To: design office
Subject: long-nosed live centre, Morse 4

Our customers turn slender parts on mid-size lathes, and the tool runs into the tailstock centre before it reaches the end of the work. They need a revolving centre with a long, slim nose. Plan for 2,000 a year.

**Fits**
- Quill: Morse taper 4, DIN 228 form A, 102.5 mm from gauge line to shank end.
- Customers' drawbars are M14 x 2, not the standard's M16, and need 20 mm of thread. Without a drawbar, the tailstock's ejector strikes the shank's end.
- Work: 60° centre holes to DIN 332, up to 10 mm across the mouth.

**Room**
- The last 40 mm to the tip must be clear of any standing part. Within 15 mm of the tip, nothing may be thicker than 14 mm.
- Tip at most 135 mm ahead of the gauge line, body at most 70 mm across, mass at most 2.1 kg.

**Loads and duty**
- Work up to 250 kg. If all of it hangs on this point at standstill (2,450 N), nothing may be damaged. The same goes for 5,500 N of static tailstock thrust.
- Everyday running: 1,000 N across the point and 2,000 N of thrust, for 2,000 hours at 2,000 rpm, without regreasing.
- Top speed 4,500 rpm, at lighter loads.
- Point runout at most 0.01 mm. End movement at most 0.03 mm when pulled with 200 N.

**Surroundings**
Coolant jets and chips, all day. Customers regrind worn points and renew worn sealing in their own workshops.

**Making it**
We are a turning and grinding shop. We have no press tooling, and nobody on assembly can be spared to set bearing clearance by hand.

**Design reasoning**

**A long nose held from inside a taper**

The load sits far out in front of anything that can hold it, and that governs the layout. I size for 2,940 N across the point, 6,400 N along it and 5,000 rpm, which leaves a margin over the memo's 2,450 N, 5,500 N and 4,500 rpm. The cross load acts halfway along the 60° point.

My first thought is to keep both radial bearings in the head. Even if I spend all of the 135 mm allowed ahead of the gauge line, they end up only about 49 mm apart. With the load 66 mm ahead of the front bearing, that bearing carries 2,940 x (66 + 49) / 49 = 6,900 N. The shank has room for a bore, so I put the rear bearing there. The spread becomes 70.3 mm and the front load falls to 2,940 x 136.3 / 70.3 = 5,700 N. Ball bearing life goes with the cube of load, so the head-only layout would give up over 40% of it, and bed length too. The tip now stands 119.5 mm ahead of the gauge line.

Only a thin bearing fits inside a Morse 4 shank. A drawn-cup needle bearing, 16 x 22 x 16, leaves 3.9 mm of wall around it and carries 2,760 N. The spindle's tail can slide in the needles as it warms.

At the front I choose a double row angular contact bearing, 25 x 47 x 16. The next size, 30 x 55, would bring the head from 61 to 69 mm with the same walls. That is inside the 70 mm limit, but it adds about 0.35 kg to a 1.87 kg product and breaks the mass limit.

**Where the thrust goes**

The front bearing could take the thrust as well. In everyday running it sees 1,940 N radially. With 2,000 N of thrust added, its equivalent load is 0.63 x 1,940 + 1.24 x 2,000 = 3,700 N. With only a light preload it is 1,940 + 0.78 x 390 = 2,240 N. The cube of that ratio is 4.5, too much life to lose. So a separate thrust ball bearing, 25 x 42 x 11, sits behind it. Thrust passes from the spindle's shoulder through the inner ring, a 1 mm spacer and the thrust bearing into a floor in the head, and from there into the taper. The spacer is needed because the turning thrust washer is 41.8 mm across and would otherwise rub the standing outer ring, which is 39.9 mm inside.

The outer ring must not bottom, or it would share the thrust. It slides in a 47 H5 seat, with 2 mm free to the step behind it and 1 mm to the thrust washer. A nested wave spring, squeezed from 4.1 to 2.2 mm, pushes it back with 390 N. That preloads the front bearing and keeps the thrust bearing shut. Clamping the ring solid, or using a pair of taper rollers, would need the hand setting that the memo rules out. The spring's rate is 390 / 1.9 = 205 N/mm, so a quarter of a millimetre in stacked widths changes the preload by only about 50 N.

**The nose**

A plain 12 mm nose would give the best tool access, but where it leaves the front cover it would see 2,940 x 42.1 / 170 = 730 MPa. In everyday running it would flex by 1,000 x 42.1³ / (3 x 210,000 x 1,020) = 0.12 mm on its own. I keep 30 mm for the first 10.5 mm beyond the head, then run a 45° cone down to a short 12 mm cylinder and the point. The weakest section is the root of that cylinder: 2,940 x 13.1 / 170 = 227 MPa nominal. The nose stands 47.3 mm clear of the cover, against the 40 asked, so 5 mm can be reground away and both access limits still hold.

The spindle is 100Cr6 at 60 HRC, because the same piece is point, needle race and seal land. It is turned, hardened through, then ground on its journals and land between a centre in the tail and the turned point in a hollow centre. The nose is ground last, from the journals, for runout.

**A body bored from one end**

The housing is 42CrMo4, turned. All bearing bores step down from the mouth, so every seat can be ground in one holding on the finished taper. The deepest shoulder lies 99 mm in, 4.5 diameters of its bore, which a grinding spindle can still reach. Reliefs 2 mm wide let the thread tool and the wheel run out. Only the taper is induction hardened, so the threads stay soft. The front bevel narrows the head towards the tool. A groove 0.75 mm deep separates the two ground bands.

**Closing both ends**

An M50 x 1 retaining ring screws down on a step, so the fitter tightens it and sets nothing. It backs the spring and holds a 30 x 40 x 5 lip seal. At 5,000 rpm the lip rubs at π x 0.030 x 83.3 = 7.9 m/s, so I take fluoro rubber. A lip alone would not last under chips and jets. A dust cover pressed in ahead of it leaves a gap of 0.25 mm a side, 4 mm long, around the spindle. At 2,000 a year without press tooling, cover and ring are turned from C45 tube.

At the back, a screwed C45 cap closes the drawbar thread. Its 5 mm head completes the 102.5 mm shank, and seats on the end face so that the ejector's blow bypasses the thread.

Bearings, spring, spacer and seal are bought.

**Assembly**

The housing stands mouth up. The needle bearing is pressed to its shoulder, then the thrust bearing's housing washer and balls go in. On the bench, the front bearing, spacer and shaft washer go onto the spindle. That group is lowered in and the wave spring laid on top. The ring, with its seal already in it, passes over the nose, whose cone opens the lip, and is screwed down with low-strength sealant. The cover is pressed in and the cap screwed on.

**Check against the memo**

- Quill and work: met with the cap on. The 12 mm point covers 10 mm centre holes.
- Drawbar: thread met, but only just, with 20.5 mm of full thread beyond the centred mouth. The cap comes off for it, so the shank is then 5 mm shorter, and at 97.5 mm misses the 102.5 mm asked. This is open: either the buyer confirms that the drawbars reach that far, or the housing's own shank must be lengthened by 5 mm, with a headless plug sunk in its thread instead of the cap, so that it measures 102.5 mm either way.
- Ejector: met with the cap on.
- Access: met, 47.3 mm clear, and 12 mm thick over the last 18 mm, where 14 mm is allowed over the last 15 mm.
- Tip position, body and mass: met, at 119.5 mm, 61 mm and 1.87 kg against 135 mm, 70 mm and 2.1 kg.
- Static loads: with both at once, the spindle sees 227 + 57 = 284 MPa, and the housing 130 + 18 = 148 MPa at the gauge line. Even doubled for notches, that is below the yield of both steels: over 1,500 MPa for the hardened 100Cr6, and 650 MPa for 42CrMo4 if bought quenched and tempered. The thrust bearing sees 6,790 N against a 39,000 N static rating. The front bearing is the limit, with an estimated static factor of 1.5 at 2,940 N. To be tested.
- Everyday life: 240 million turns are needed. The thrust bearing gives (18,200 / 2,390)³ = 440 million. The front bearing is estimated at 340 million. That and the grease are to be tested. The nose bends at 1,000 x 13.1 / 170 = 77 MPa every turn, far below the 500 MPa and more that its hardened steel endures.
- 4,500 rpm: heat to be tested.
- Coolant and chips: to be tested. With the cap off, only the drawbar shuts the back.
- Making it: met. No piece needs press tooling, and no clearance is set by hand.
- Runout: to be tested on each piece.
- End movement: the preload, at least 340 N, exceeds the 200 N pull, so the stack stays shut. The spindle is held to it only by its press fits, so the movement is to be tested.
- Regrinding: met.
- Resealing: to be tested. Cover, ring and seal come off over the nose, with two screwdrivers and a pin spanner, but the seam round the cover is only 0.7 mm wide, so the blades must be thin.

Some weak spots stay open until the buyer says whether the customers' work allows them. The long nose bends: I estimate 0.1 mm at the point under 1,000 N and 0.25 mm under 2,940 N. Turning under the greatest cross load would wear out the front bearing in under 20 million turns, so full load and top speed must not be combined. A pull above the preload draws the spindle out by up to 0.85 mm, and further if its press fits slip. The point has no sprung stroke under thrust, so the operator must ease the quill when long work grows warm.

design.py (build123d, millimetres) builds the pieces and their assembly, and ends with product, the parts list, where each made piece names the folder of its shop programs. Its other words: bodies: what moves as one, the first standing still; joins: how the copies of a body hold; joints: a tree, each at 0 in the pose drawn; flexible: thin and springy; stops: copies that meet at the end of a range; order: each copy with the way it comes from, and how far; show: about six seconds of the product at work; stands: false if it is held, hung or bolted down; mounted: what a wall, door or bench holds; comes_out: pulls right out; part_of: the larger machine; carries: the load of its use; yearly: how many are made in a year; spec: the ratings, loads, sizes and flows of such a product; tolerances: datums, sizes and fits that matter, by piece.

FILE: design.py
"""MT4 extended nose live centre. Each piece is built about its z axis, with +z toward the point."""
from math import copysign, cos, radians, sin, tan

from build123d import *


# Shank: Morse taper 4, DIN 228 form A. The housing's z counts from its gauge line.
GAUGE_D, TAPER, SHANK_L = 31.267, 0.05194, 102.5
HEAD_BACK = 6.5
NECK_R = 2  # radius under the head
DRAWBAR_D, DRAWBAR_PITCH, DRAWBAR_L = 14, 2, 24
SHANK_CENTRE_D = 16  # 60 degree mouth that the shank is turned and ground on

# Head
HEAD_D, HEAD_L = 61, 62.5
BEVEL_L, FRONT_BEVEL, REAR_BEVEL, RIM_R = 12, 15, 18, 0.6
BAND_L, GROOVE_DEPTH = 12.5, 0.75
MOUTH_D, MOUTH_L = 50.2, 3  # the dust cover's seat
RELIEF_W, RELIEF_DEPTH = 2, 0.3  # behind the ring thread and the bearing seat
THRUST_POCKET_D = 43
TAIL_BORE_D, TAIL_BORE_END = 23, -11
NEEDLE_Z = -30  # the shoulder that the needle bearing's cup is pressed up to
END_ROOM_D, END_ROOM_L = 19, 2  # room for the spindle's end

# Spindle
SPINDLE_D, NOSE_L, COLLAR_L = 30, 50.5, 10.5
CONE_ANGLE, POINT_D, POINT_ANGLE = 45, 12, 60  # the point suits DIN 332 centre holes
SPINDLE_R = 0.8
JOURNAL_L, TAIL_D, PIN_L = 22, 22, 19  # bearing journal, tail and needle journal
STEP_ANGLE, TAIL_CENTRE_D = 30, 5

# Retaining ring
RING_D, RING_PITCH, RING_CHAMFER = 50, 1, 0.65  # M50 x 1, DIN 13
RING_L, RING_BORE = 7.5, 31
SEAL_POCKET_L = 5.3  # H8 seat to DIN 3760
SPANNER_D, SPANNER_CIRCLE = 3, 36  # two holes for a pin spanner, and for pushing a worn seal out

# Dust cover
COVER_LIP_D = 48.8  # leaves an open seam inside the head's rim
COVER_EDGE, COVER_CROWN, COVER_R = 1.2, 3.2, 1  # how far edge and crown stand before the head's rim
CROWN_D, COVER_BORE, COVER_SINK = 34, 31.4, 0.5
LAND_L, PRY_W, PRY_D = 2, 1.2, 46  # press fit, and the groove in which two screwdrivers lever the cover out
GAP_D, GAP_L = 30.5, 4  # gap seal round the spindle

# Rear cap
CAP_D, CAP_T = 25, 5  # the end diameter of DIN 228, clear of the socket
CAP_STUB_L, CAP_RELIEF_D, CAP_RELIEF_W = 20, 11, 4
KEY_AF, KEY_L, KEY_PILOT_L = 6.1, 5, 7  # socket for an ISO 2936 key of 6, with chip room

# Bought parts. The bearings are packed with high-speed grease
BEARING_BORE, BEARING_D, BEARING_W, BEARING_R = 25, 47, 16, 0.6  # 3005, ISO 15
BEARING_BALL, BEARING_BALLS, BEARING_ROWS = 5.556, 14, 7.5
THRUST_D, THRUST_H, THRUST_CLEAR_BORE, THRUST_R = 42, 11, 26, 0.6  # 51105, ISO 104
THRUST_BALL, THRUST_BALLS, THRUST_CIRCLE = 6.35, 14, 33.5
NEEDLE_BORE, NEEDLE_CUP_D, NEEDLE_W = 16, 22, 16  # HK1616, ISO 3245
NEEDLE_D, NEEDLES, CUP_WALL = 2, 22, 1
SPACER_BORE, SPACER_D, SPACER_T = 25.1, 35, 1  # DIN 988; it keeps the turning thrust washer off the outer ring
SPRING_BORE, SPRING_D, SPRING_T, SPRING_TURNS, SPRING_WAVES = 39.2, 46.6, 0.45, 3, 4
SPRING_FREE, SPRING_H = 4.1, 2.2  # free and fitted height
SEAL_D, SEAL_W, SEAL_WALL = 40, 5, 1.5

# Interferences and play on the diameter, edges and tool points
JOURNAL_FIT = 0.01  # it also takes up the front bearing's C2 clearance
CUP_FIT, COVER_FIT, SEAL_FIT = 0.015, 0.06, 0.2
SEAT_PLAY = 0.004  # the outer ring slides under the spring
JOURNAL_LIMITS, SEAT_LIMITS, CUP_LIMITS = (0.002, 0.011), (0, 0.011), (-0.024, -0.011)  # k5, H5 and N6 of ISO 286
CORNER_R = 0.5  # at the ground shoulders, under the bearings' own corners
EDGE, CHAMFER, LEAD_L, LEAD_ANGLE, DRILL_ANGLE = 0.2, 0.5, 1, 15, 140


def flare(length, angle):
    """Change of diameter along a cone of this angle a side."""
    return 2 * length * tan(radians(angle))


def cone_l(change, included):
    """Length of a cone of this included angle for a change of diameter."""
    return change / 2 / tan(radians(included / 2))


def taper_d(z):
    return GAUGE_D + TAPER * z


# Places along the axis, from the gauge line
SHANK_END = CAP_T - SHANK_L
FACE = HEAD_BACK + HEAD_L
REAR_BAND, FRONT_BAND = HEAD_BACK + BEVEL_L, FACE - BEVEL_L
GROOVE_BACK, GROOVE_FRONT = REAR_BAND + BAND_L, FRONT_BAND - BAND_L
COVER_Z = FACE - MOUTH_L
RING_Z = COVER_Z - RING_L  # the step that the ring is screwed down on
THREAD_END = RING_Z + RELIEF_W
SEAL_Z = RING_Z + SEAL_POCKET_L - SEAL_W
SHOULDER = RING_Z - SPRING_H  # of the spindle, level with the front bearing's face
BEARING_Z = SHOULDER - BEARING_W
SPACER_Z = BEARING_Z - SPACER_T
FLOOR = SPACER_Z - THRUST_H
SEAT_END = BEARING_Z - RELIEF_W  # the outer ring never bottoms, so the thrust bearing takes the thrust
NEEDLE_SEAT_FRONT = TAIL_BORE_END - cone_l(TAIL_BORE_D - NEEDLE_CUP_D, 2 * LEAD_ANGLE)
END_ROOM_Z = NEEDLE_Z - END_ROOM_L

# Places along the spindle, from its shoulder
TIP = FACE + NOSE_L - SHOULDER
POINT_BASE = TIP - cone_l(POINT_D, POINT_ANGLE)
CONE_BASE = FACE + COLLAR_L - SHOULDER
CONE_TOP = CONE_BASE + cone_l(SPINDLE_D - POINT_D, CONE_ANGLE)
TAIL_END = NEEDLE_Z - LEAD_L - SHOULDER
PIN_ROOT = TAIL_END + PIN_L
TAIL_BACK = PIN_ROOT + cone_l(TAIL_D - NEEDLE_BORE, 2 * STEP_ANGLE)
TAIL_FRONT = -JOURNAL_L - cone_l(BEARING_BORE - TAIL_D, 2 * STEP_ANGLE)

# Diameters that follow
LEAD = flare(LEAD_L, LEAD_ANGLE)
FACE_D, BACK_D = HEAD_D - flare(BEVEL_L, FRONT_BEVEL), HEAD_D - flare(BEVEL_L, REAR_BEVEL)
GROOVE_D = HEAD_D - 2 * GROOVE_DEPTH
JOURNAL_D = BEARING_BORE + JOURNAL_FIT  # 25 k5
BEARING_SEAT_D = BEARING_D + SEAT_PLAY  # 47 H5
NEEDLE_SEAT_D = NEEDLE_CUP_D - CUP_FIT  # 22 N6
COVER_D = MOUTH_D + COVER_FIT
COVER_L = MOUTH_L + COVER_CROWN


def section(*corners):
    """Half section through corners (diameter, z), to revolve."""
    with BuildSketch(Plane.XZ) as half:
        Polygon(*[(d / 2, z) for d, z in corners], align=None)
    return half.sketch


def band(bore, outside, z0, z1):
    """Half section of a plain ring."""
    return section((bore, z0), (outside, z0), (outside, z1), (bore, z1))


def rims(builder, *corners):
    """The round edges at corners (diameter, z)."""
    return [edge for edge in builder.edges().filter_by(GeomType.CIRCLE) for d, z in corners
            if abs(2 * edge.radius - d) < 1e-3 and abs(edge.arc_center.Z - z) < 1e-3]


def drilled(d, mouth, bottom):
    """Half section of a hole that ends in the drill's point."""
    return section((0, mouth), (0, bottom + copysign(cone_l(d, DRILL_ANGLE), bottom - mouth)), (d, bottom), (d, mouth))


def centre_hole(d, z):
    return section((0, z), (d, z), (0, z + cone_l(d, POINT_ANGLE)))


def make_housing():
    with BuildPart() as housing:
        neck, back_rim, front_rim = (taper_d(HEAD_BACK), HEAD_BACK), (BACK_D, HEAD_BACK), (FACE_D, FACE)
        revolve(section((0, SHANK_END), (taper_d(SHANK_END), SHANK_END), neck, back_rim,
                        (HEAD_D, REAR_BAND), (HEAD_D, FRONT_BAND), front_rim, (0, FACE)))
        fillet(rims(housing, neck), NECK_R)
        fillet(rims(housing, back_rim, front_rim), RIM_R)
        chamfer(rims(housing, (taper_d(SHANK_END), SHANK_END)), EDGE)
        # groove between the bands
        revolve(section((HEAD_D, GROOVE_BACK), (HEAD_D, GROOVE_FRONT), (GROOVE_D, GROOVE_FRONT - GROOVE_DEPTH),
                        (GROOVE_D, GROOVE_BACK + GROOVE_DEPTH)), mode=Mode.SUBTRACT)
        # mouth, ring thread, bearing seat, their reliefs, and the thrust bearing's pocket
        for d, z0, z1 in [(MOUTH_D, COVER_Z, FACE), (RING_D, THREAD_END, COVER_Z),
                          (RING_D + 2 * RELIEF_DEPTH, RING_Z, THREAD_END), (BEARING_SEAT_D, BEARING_Z, RING_Z),
                          (BEARING_D + 2 * RELIEF_DEPTH, SEAT_END, BEARING_Z), (THRUST_POCKET_D, FLOOR, SEAT_END)]:
            revolve(band(0, d, z0, z1), mode=Mode.SUBTRACT)
        chamfer(rims(housing, (MOUTH_D, FACE), (BEARING_SEAT_D, RING_Z)), EDGE)
        chamfer(rims(housing, (THRUST_POCKET_D, SEAT_END)), LEAD_L)
        # room for the tail, the needle bearing's seat with its lead-in, and room for the spindle's end
        revolve(section((0, FLOOR), (TAIL_BORE_D, FLOOR), (TAIL_BORE_D, TAIL_BORE_END), (NEEDLE_SEAT_D, NEEDLE_SEAT_FRONT),
                        (NEEDLE_SEAT_D, NEEDLE_Z), (0, NEEDLE_Z)), mode=Mode.SUBTRACT)
        revolve(drilled(END_ROOM_D, NEEDLE_Z, END_ROOM_Z), mode=Mode.SUBTRACT)
        fillet(rims(housing, (THRUST_POCKET_D, FLOOR), (NEEDLE_SEAT_D, NEEDLE_Z)), CORNER_R)
        # tapping hole, drawbar thread and its mouth
        revolve(band(0, DRAWBAR_D - DRAWBAR_PITCH, SHANK_END, END_ROOM_Z), mode=Mode.SUBTRACT)
        revolve(band(0, DRAWBAR_D, SHANK_END, SHANK_END + DRAWBAR_L), mode=Mode.SUBTRACT)
        revolve(centre_hole(SHANK_CENTRE_D, SHANK_END), mode=Mode.SUBTRACT)
    return housing.part


def make_spindle():
    with BuildPart() as spindle:
        # nose: seal land, long cone, short cylinder and point
        revolve(section((0, 0), (SPINDLE_D, 0), (SPINDLE_D, CONE_BASE), (POINT_D, CONE_TOP),
                        (POINT_D, POINT_BASE), (0, TIP)))
        # needle journal, tail and bearing journal
        revolve(section((0, TAIL_END), (NEEDLE_BORE - LEAD, TAIL_END), (NEEDLE_BORE, TAIL_END + LEAD_L),
                        (NEEDLE_BORE, PIN_ROOT), (TAIL_D, TAIL_BACK), (TAIL_D, TAIL_FRONT),
                        (JOURNAL_D, -JOURNAL_L), (JOURNAL_D, 0), (0, 0)))
        fillet(rims(spindle, (JOURNAL_D, 0)), CORNER_R)
        fillet(rims(spindle, (POINT_D, CONE_TOP), (NEEDLE_BORE, PIN_ROOT), (TAIL_D, TAIL_FRONT)), SPINDLE_R)
        chamfer(rims(spindle, (SPINDLE_D, 0)), EDGE)
        revolve(centre_hole(TAIL_CENTRE_D, TAIL_END), mode=Mode.SUBTRACT)
    return spindle.part


def make_retaining_ring():
    with BuildPart() as ring:
        revolve(band(RING_BORE, RING_D, 0, RING_L))
        chamfer(rims(ring, (RING_D, 0), (RING_D, RING_L)), RING_CHAMFER)
        # seal pocket with its lead-in
        revolve(section((0, 0), (SEAL_D + LEAD, 0), (SEAL_D, LEAD_L), (SEAL_D, SEAL_POCKET_L), (0, SEAL_POCKET_L)), mode=Mode.SUBTRACT)
        with Locations((0, 0, RING_L)), PolarLocations(SPANNER_CIRCLE / 2, 2):
            Hole(SPANNER_D / 2)
    return ring.part


def make_dust_cover():
    with BuildPart() as cover:
        # crowned lip
        edge = (COVER_LIP_D, MOUTH_L + COVER_EDGE)
        revolve(section((COVER_BORE, 0), (COVER_LIP_D, 0), edge, (CROWN_D, COVER_L), (COVER_BORE, COVER_L - COVER_SINK)))
        fillet(rims(cover, edge), COVER_R)
        # press fit with its lead-in, pry groove and gap seal
        revolve(section((PRY_D, 0), (COVER_D - LEAD / 2, 0), (COVER_D, LEAD_L / 2), (COVER_D, LAND_L), (PRY_D, LAND_L)))
        revolve(band(PRY_D, COVER_D, LAND_L, LAND_L + PRY_W), mode=Mode.SUBTRACT)
        revolve(band(GAP_D, COVER_BORE, 0, GAP_L))
    return cover.part


def make_rear_cap():
    with BuildPart() as cap:
        revolve(band(0, CAP_D, -CAP_T, 0))
        revolve(band(0, CAP_RELIEF_D, 0, CAP_RELIEF_W))
        revolve(band(0, DRAWBAR_D, CAP_RELIEF_W, CAP_STUB_L))
        chamfer(rims(cap, (CAP_D, -CAP_T)), CHAMFER)
        chamfer(rims(cap, (DRAWBAR_D, CAP_STUB_L)), (DRAWBAR_D - CAP_RELIEF_D) / 2)
        # pilot hole and hexagon socket
        revolve(drilled(KEY_AF, -CAP_T, KEY_PILOT_L - CAP_T), mode=Mode.SUBTRACT)
        with BuildSketch(Plane.XY.offset(-CAP_T)):
            RegularPolygon(KEY_AF / 2, 6, major_radius=False)
        extrude(amount=KEY_L, mode=Mode.SUBTRACT)
    return cap.part


def make_spacer():
    with BuildPart() as spacer:
        revolve(band(SPACER_BORE, SPACER_D, 0, SPACER_T))
    return spacer.part


def make_preload_spring():
    """At its fitted height."""
    stack = SPRING_TURNS * SPRING_T  # the nested turns lie on each other and are drawn as one
    rise, angles = (SPRING_H - stack) / 2, [radians(a) for a in range(0, 360, 9)]
    waves = [Edge.make_spline([(d / 2 * cos(a), d / 2 * sin(a), rise * (1 + cos(SPRING_WAVES * a))) for a in angles], periodic=True)
             for d in (SPRING_BORE, SPRING_D)]
    with BuildPart() as spring:
        extrude(Face.make_surface_from_curves(*waves), amount=stack, dir=(0, 0, 1))
    return spring.part


def make_bearing_outer_ring():
    pitch_d = (BEARING_BORE + BEARING_D) / 2
    with BuildPart() as ring:
        revolve(band(pitch_d + 0.7 * BEARING_BALL, BEARING_D, 0, BEARING_W))
        chamfer(rims(ring, (BEARING_D, 0), (BEARING_D, BEARING_W)), BEARING_R)
        with Locations([(0, 0, (BEARING_W + side * BEARING_ROWS) / 2) for side in (-1, 1)]):
            Torus(pitch_d / 2, BEARING_BALL / 2 + 0.01, mode=Mode.SUBTRACT)
    return ring.part


def make_bearing_inner_ring():
    """With its two rows of caged balls."""
    pitch_d = (BEARING_BORE + BEARING_D) / 2
    with BuildPart() as ring:
        revolve(band(BEARING_BORE, pitch_d - 0.7 * BEARING_BALL, 0, BEARING_W))
        chamfer(rims(ring, (BEARING_BORE, 0), (BEARING_BORE, BEARING_W)), BEARING_R)
        for z in [(BEARING_W + side * BEARING_ROWS) / 2 for side in (-1, 1)]:
            revolve(band(pitch_d - 1, pitch_d + 1, z - 0.6 * BEARING_BALL, z + 0.6 * BEARING_BALL))
            with Locations((0, 0, z)), PolarLocations(pitch_d / 2, BEARING_BALLS):
                Sphere(BEARING_BALL / 2)
    return ring.part


def make_thrust_washer(bore, outside):
    with BuildPart() as washer:
        revolve(band(bore, outside, 0, (THRUST_H - 0.55 * THRUST_BALL) / 2))
        fillet(rims(washer, (bore, 0), (outside, 0)), THRUST_R)
        with Locations((0, 0, THRUST_H / 2 + 0.02 * THRUST_BALL - 0.02)):  # the groove is a little wider than the balls
            Torus(THRUST_CIRCLE / 2, 0.52 * THRUST_BALL, mode=Mode.SUBTRACT)
    return washer.part


def make_thrust_balls():
    with BuildPart() as balls:
        Cylinder(THRUST_CIRCLE / 2 + 0.58 * THRUST_BALL, 0.35 * THRUST_BALL)  # the cage
        Cylinder(THRUST_CIRCLE / 2 - 0.58 * THRUST_BALL, THRUST_H, mode=Mode.SUBTRACT)
        with PolarLocations(THRUST_CIRCLE / 2, THRUST_BALLS):
            Sphere(THRUST_BALL / 2)
    return balls.part


def make_needle_cup():
    with BuildPart() as cup:
        Cylinder(NEEDLE_CUP_D / 2, NEEDLE_W)
        fillet(cup.edges().filter_by(GeomType.CIRCLE), 0.8 * CUP_WALL)
        Cylinder(NEEDLE_CUP_D / 2 - CUP_WALL, NEEDLE_W - 2 * CUP_WALL, mode=Mode.SUBTRACT)
        Cylinder(NEEDLE_BORE / 2 + 0.2 * NEEDLE_D, NEEDLE_W, mode=Mode.SUBTRACT)  # the lips keep the cage in
    return cup.part


def make_needles():
    middle, room = (NEEDLE_BORE + NEEDLE_D) / 2, NEEDLE_W - 2 * CUP_WALL
    with BuildPart() as needles:
        Cylinder(middle + 0.25 * NEEDLE_D, room - 0.2)  # the cage
        Cylinder(middle - 0.2 * NEEDLE_D, room, mode=Mode.SUBTRACT)
        with PolarLocations(middle, NEEDLES):
            Cylinder(NEEDLE_D / 2 - 0.01, room - 0.7 * NEEDLE_D)
    return needles.part


def make_lip_seal():
    """Open side and garter spring toward the grease, at z = 0; the lip is drawn as it sits on the spindle."""
    outside, web = SEAL_D + SEAL_FIT, SEAL_W - SEAL_WALL
    with BuildPart() as seal:
        revolve(band(SEAL_D - 2 * SEAL_WALL, outside, 0, SEAL_W))
        revolve(band(SPINDLE_D + 2, outside, web, SEAL_W))
        chamfer(rims(seal, (outside, 0), (outside, SEAL_W)), CHAMFER)
        lip = [(0, 1.5), (2, 0.5), (3.5, 0.5), (3.5, web), (2, web)]
        revolve(section(*[(SPINDLE_D + over, z) for over, z in lip]))
        with Locations((0, 0, 1.8)):
            Torus(SPINDLE_D / 2 + 2, 0.6)
    return seal.part


AXIS_HEIGHT = HEAD_D / 2
POINT_AT = [0, -(SHOULDER + (POINT_BASE + TIP) / 2), AXIS_HEIGHT]


def on_axis(z):
    return Location((0, -z, AXIS_HEIGHT), (90, 0, 0))


if __name__ == "__main__":
    assembly = Compound(children=[
        on_axis(0) * make_housing(),  # Housing-1
        on_axis(SHOULDER) * make_spindle(),  # Spindle-1
        on_axis(RING_Z) * make_retaining_ring(),  # Retaining ring-1
        on_axis(COVER_Z) * make_dust_cover(),  # Dust cover-1
        on_axis(SHANK_END) * make_rear_cap(),  # Rear cap-1
        on_axis(SPACER_Z) * make_spacer(),  # Spacer-1
        on_axis(SHOULDER) * make_preload_spring(),  # Preload spring-1
        on_axis(BEARING_Z) * make_bearing_outer_ring(),  # Front bearing outer ring-1
        on_axis(BEARING_Z) * make_bearing_inner_ring(),  # Front bearing inner ring-1
        on_axis(FLOOR) * make_thrust_washer(THRUST_CLEAR_BORE, THRUST_D),  # Thrust bearing housing washer-1
        on_axis(FLOOR + THRUST_H / 2) * make_thrust_balls(),  # Thrust bearing balls-1
        on_axis(SPACER_Z) * Rot(180, 0, 0) * make_thrust_washer(BEARING_BORE, THRUST_D - 0.2),  # Thrust bearing shaft washer-1
        on_axis(NEEDLE_Z + NEEDLE_W / 2) * make_needle_cup(),  # Needle bearing cup-1
        on_axis(NEEDLE_Z + NEEDLE_W / 2) * make_needles(),  # Needle bearing needles-1
        on_axis(SEAL_Z) * make_lip_seal(),  # Lip seal-1
    ])

BEARING_STEEL = {"material": "bearing steel 100Cr6", "finish": "ground steel"}
FRONT_BEARING = {"bought": "double row angular contact ball bearing 3005, 25 x 47 x 16, P5, C2", **BEARING_STEEL}
THRUST_BEARING = {"bought": "thrust ball bearing 51105, 25 x 42 x 11", **BEARING_STEEL}
NEEDLE_BEARING = {"bought": "drawn cup needle bearing HK1616, 16 x 22 x 16", **BEARING_STEEL}
FRONT, BACK = [0, -1, 0], [0, 1, 0]


def thread(male, d, pitch, z0, z1):
    return {"male": male, "d": d, "pitch": pitch, "from": [0, 0, z0], "to": [0, 0, z1]}


def fit(d, z, size):
    """A diameter's tolerance, counted from its size as drawn."""
    return {"at": [0, 0, z], "d": d, "size": size}


product = {
    "name": "MT4 extended nose live centre",
    "yearly": 2000,
    "pieces": {
        "Housing": {"folder": "housing", "material": "alloy steel 42CrMo4", "finish": "ground steel",  # bevels and groove stay blackened
                    "threads": [thread(False, RING_D, RING_PITCH, COVER_Z, THREAD_END),
                                thread(False, DRAWBAR_D, DRAWBAR_PITCH, SHANK_END, SHANK_END + DRAWBAR_L)]},
        "Spindle": {"folder": "spindle", **BEARING_STEEL},
        "Retaining ring": {"folder": "retaining_ring", "material": "steel C45", "finish": "blackened steel",
                           "threads": [thread(True, RING_D, RING_PITCH, 0, RING_L)]},
        "Dust cover": {"folder": "dust_cover", "material": "steel C45", "finish": "blackened steel"},
        "Rear cap": {"folder": "rear_cap", "material": "steel C45", "finish": "blackened steel",
                     "threads": [thread(True, DRAWBAR_D, DRAWBAR_PITCH, CAP_RELIEF_W, CAP_STUB_L)]},
        "Spacer": {"bought": "shim ring 25 x 35 x 1, steel, DIN 988", "material": "steel strip, cold rolled", "finish": "steel", "grams": 3.7},
        # the spring pushes the outer ring after the spindle, so the preload stays under thrust, warmth and wear
        "Preload spring": {"bought": f"nested wave spring washer {SPRING_D} x {SPRING_BORE} x {SPRING_T}, {SPRING_TURNS} turns, "
                                     f"free height {SPRING_FREE}, 390 N at {SPRING_H}",
                           "material": "spring steel", "finish": "bright steel", "grams": 5.3, "flexible": True},
        "Front bearing outer ring": {**FRONT_BEARING, "grams": 52},
        "Front bearing inner ring": {**FRONT_BEARING, "grams": 58},
        "Thrust bearing housing washer": {**THRUST_BEARING, "grams": 22},
        "Thrust bearing balls": {**THRUST_BEARING, "grams": 15},
        "Thrust bearing shaft washer": {**THRUST_BEARING, "grams": 23},
        "Needle bearing cup": {**NEEDLE_BEARING, "material": "case-hardened sheet steel", "grams": 8.8},
        "Needle bearing needles": {**NEEDLE_BEARING, "grams": 7.2},
        "Lip seal": {"bought": "rotary shaft seal 30 x 40 x 5, type A, FKM", "material": "rubber FKM", "finish": "black rubber", "grams": 6},
    },
    "tolerances": {
        "Housing": {"datums": [[BEARING_SEAT_D / 2, 0, BEARING_Z + BEARING_W / 2], [(MOUTH_D + FACE_D) / 4, 0, FACE]],
                    "features": [fit(MOUTH_D, COVER_Z + LAND_L / 2, "H6"),
                                 fit(BEARING_SEAT_D, BEARING_Z + BEARING_W / 2, [limit - SEAT_PLAY for limit in SEAT_LIMITS]),
                                 fit(NEEDLE_SEAT_D, NEEDLE_Z + NEEDLE_W / 2, [limit + CUP_FIT for limit in CUP_LIMITS])]},
        "Spindle": {"datums": [[JOURNAL_D / 2, 0, -BEARING_W / 2], [(JOURNAL_D + SPINDLE_D) / 4, 0, 0]],
                    "features": [fit(JOURNAL_D, -BEARING_W / 2, [limit - JOURNAL_FIT for limit in JOURNAL_LIMITS]),
                                 fit(NEEDLE_BORE, TAIL_END + PIN_L / 2, "h5")]},
        "Dust cover": {"features": [fit(COVER_D, LAND_L / 2, "h7")]},
    },
    "bodies": {"housing": ["Housing-1"],
               "spindle": ["Spindle-1", "Front bearing inner ring-1", "Spacer-1", "Thrust bearing shaft washer-1",
                           "Thrust bearing balls-1", "Needle bearing needles-1"],  # balls, needles and cages go round at about half speed
               "cap": ["Rear cap-1"]},
    "joins": [["Front bearing inner ring-1", "Spindle-1", "press"],
              ["Thrust bearing shaft washer-1", "Spindle-1", "press"],
              ["Needle bearing cup-1", "Housing-1", "press"],
              ["Lip seal-1", "Retaining ring-1", "press"],
              ["Retaining ring-1", "Housing-1", "glue"],
              ["Dust cover-1", "Housing-1", "press"]],
    "joints": [{"name": "spin", "type": "hinge", "on": "housing", "moves": "spindle", "at": [0, -SHOULDER, AXIS_HEIGHT], "axis": FRONT},
               {"name": "cap", "type": "screw", "on": "housing", "moves": "cap", "at": [0, -SHANK_END, AXIS_HEIGHT], "axis": BACK,
                "pitch": DRAWBAR_PITCH, "range": [0, 360 * CAP_STUB_L / DRAWBAR_PITCH], "comes_out": True}],  # off for a drawbar
    "stops": [{"joint": "cap", "at": 0, "between": ["Rear cap-1", "Housing-1"]}],
    "order": [
        {"put": ["Housing-1"]},
        {"put": ["Needle bearing cup-1", "Needle bearing needles-1"], "from": FRONT, "travel": 105},
        {"put": ["Thrust bearing housing washer-1", "Thrust bearing balls-1"], "from": FRONT, "travel": 45},  # the housing stands mouth up
        {"group": "spindle", "steps": [
            {"put": ["Spindle-1"]},
            {"put": ["Front bearing inner ring-1", "Front bearing outer ring-1"], "from": BACK, "travel": 95},
            {"put": ["Spacer-1"], "from": BACK, "travel": 75},
            {"put": ["Thrust bearing shaft washer-1"], "from": BACK, "travel": 75}]},
        {"put": ["@spindle"], "from": FRONT, "travel": 105},
        {"put": ["Preload spring-1"], "from": FRONT, "travel": 70},
        {"group": "ring", "steps": [{"put": ["Retaining ring-1"]}, {"put": ["Lip seal-1"], "from": BACK, "travel": 10}]},
        {"put": ["@ring"], "from": FRONT, "travel": 70},  # screwed down on its step with a pin spanner, 15 N m
        {"put": ["Dust cover-1"], "from": FRONT, "travel": 60},
        {"put": ["Rear cap-1"], "from": BACK, "travel": 25},
    ],
    "show": [{"move": {"spin": 1440}, "seconds": 6, "steady": True}],
    "stands": False, "mounted": ["Housing-1"], "part_of": "lathe tailstock",
    "carries": [{"on": ["Spindle-1"], "newtons": 2940}, {"on": ["Spindle-1"], "newtons": 6400, "way": BACK}],  # all of 300 kg of work on this point; static thrust
    "spec": {"size": [HEAD_D, SHANK_L + FACE + NOSE_L, HEAD_D], "grams": 1870, "rpm": 5000,
             "mates": [["Housing-1", "MT4 shank"], ["Housing-1", "M14"]],  # the drawbar goes in with the cap off
             "loads": [{"on": "Spindle-1", "newtons": 2940, "way": [0, 0, -1], "at": POINT_AT},
                       {"on": "Spindle-1", "newtons": 6400, "way": BACK, "at": POINT_AT}]},
}
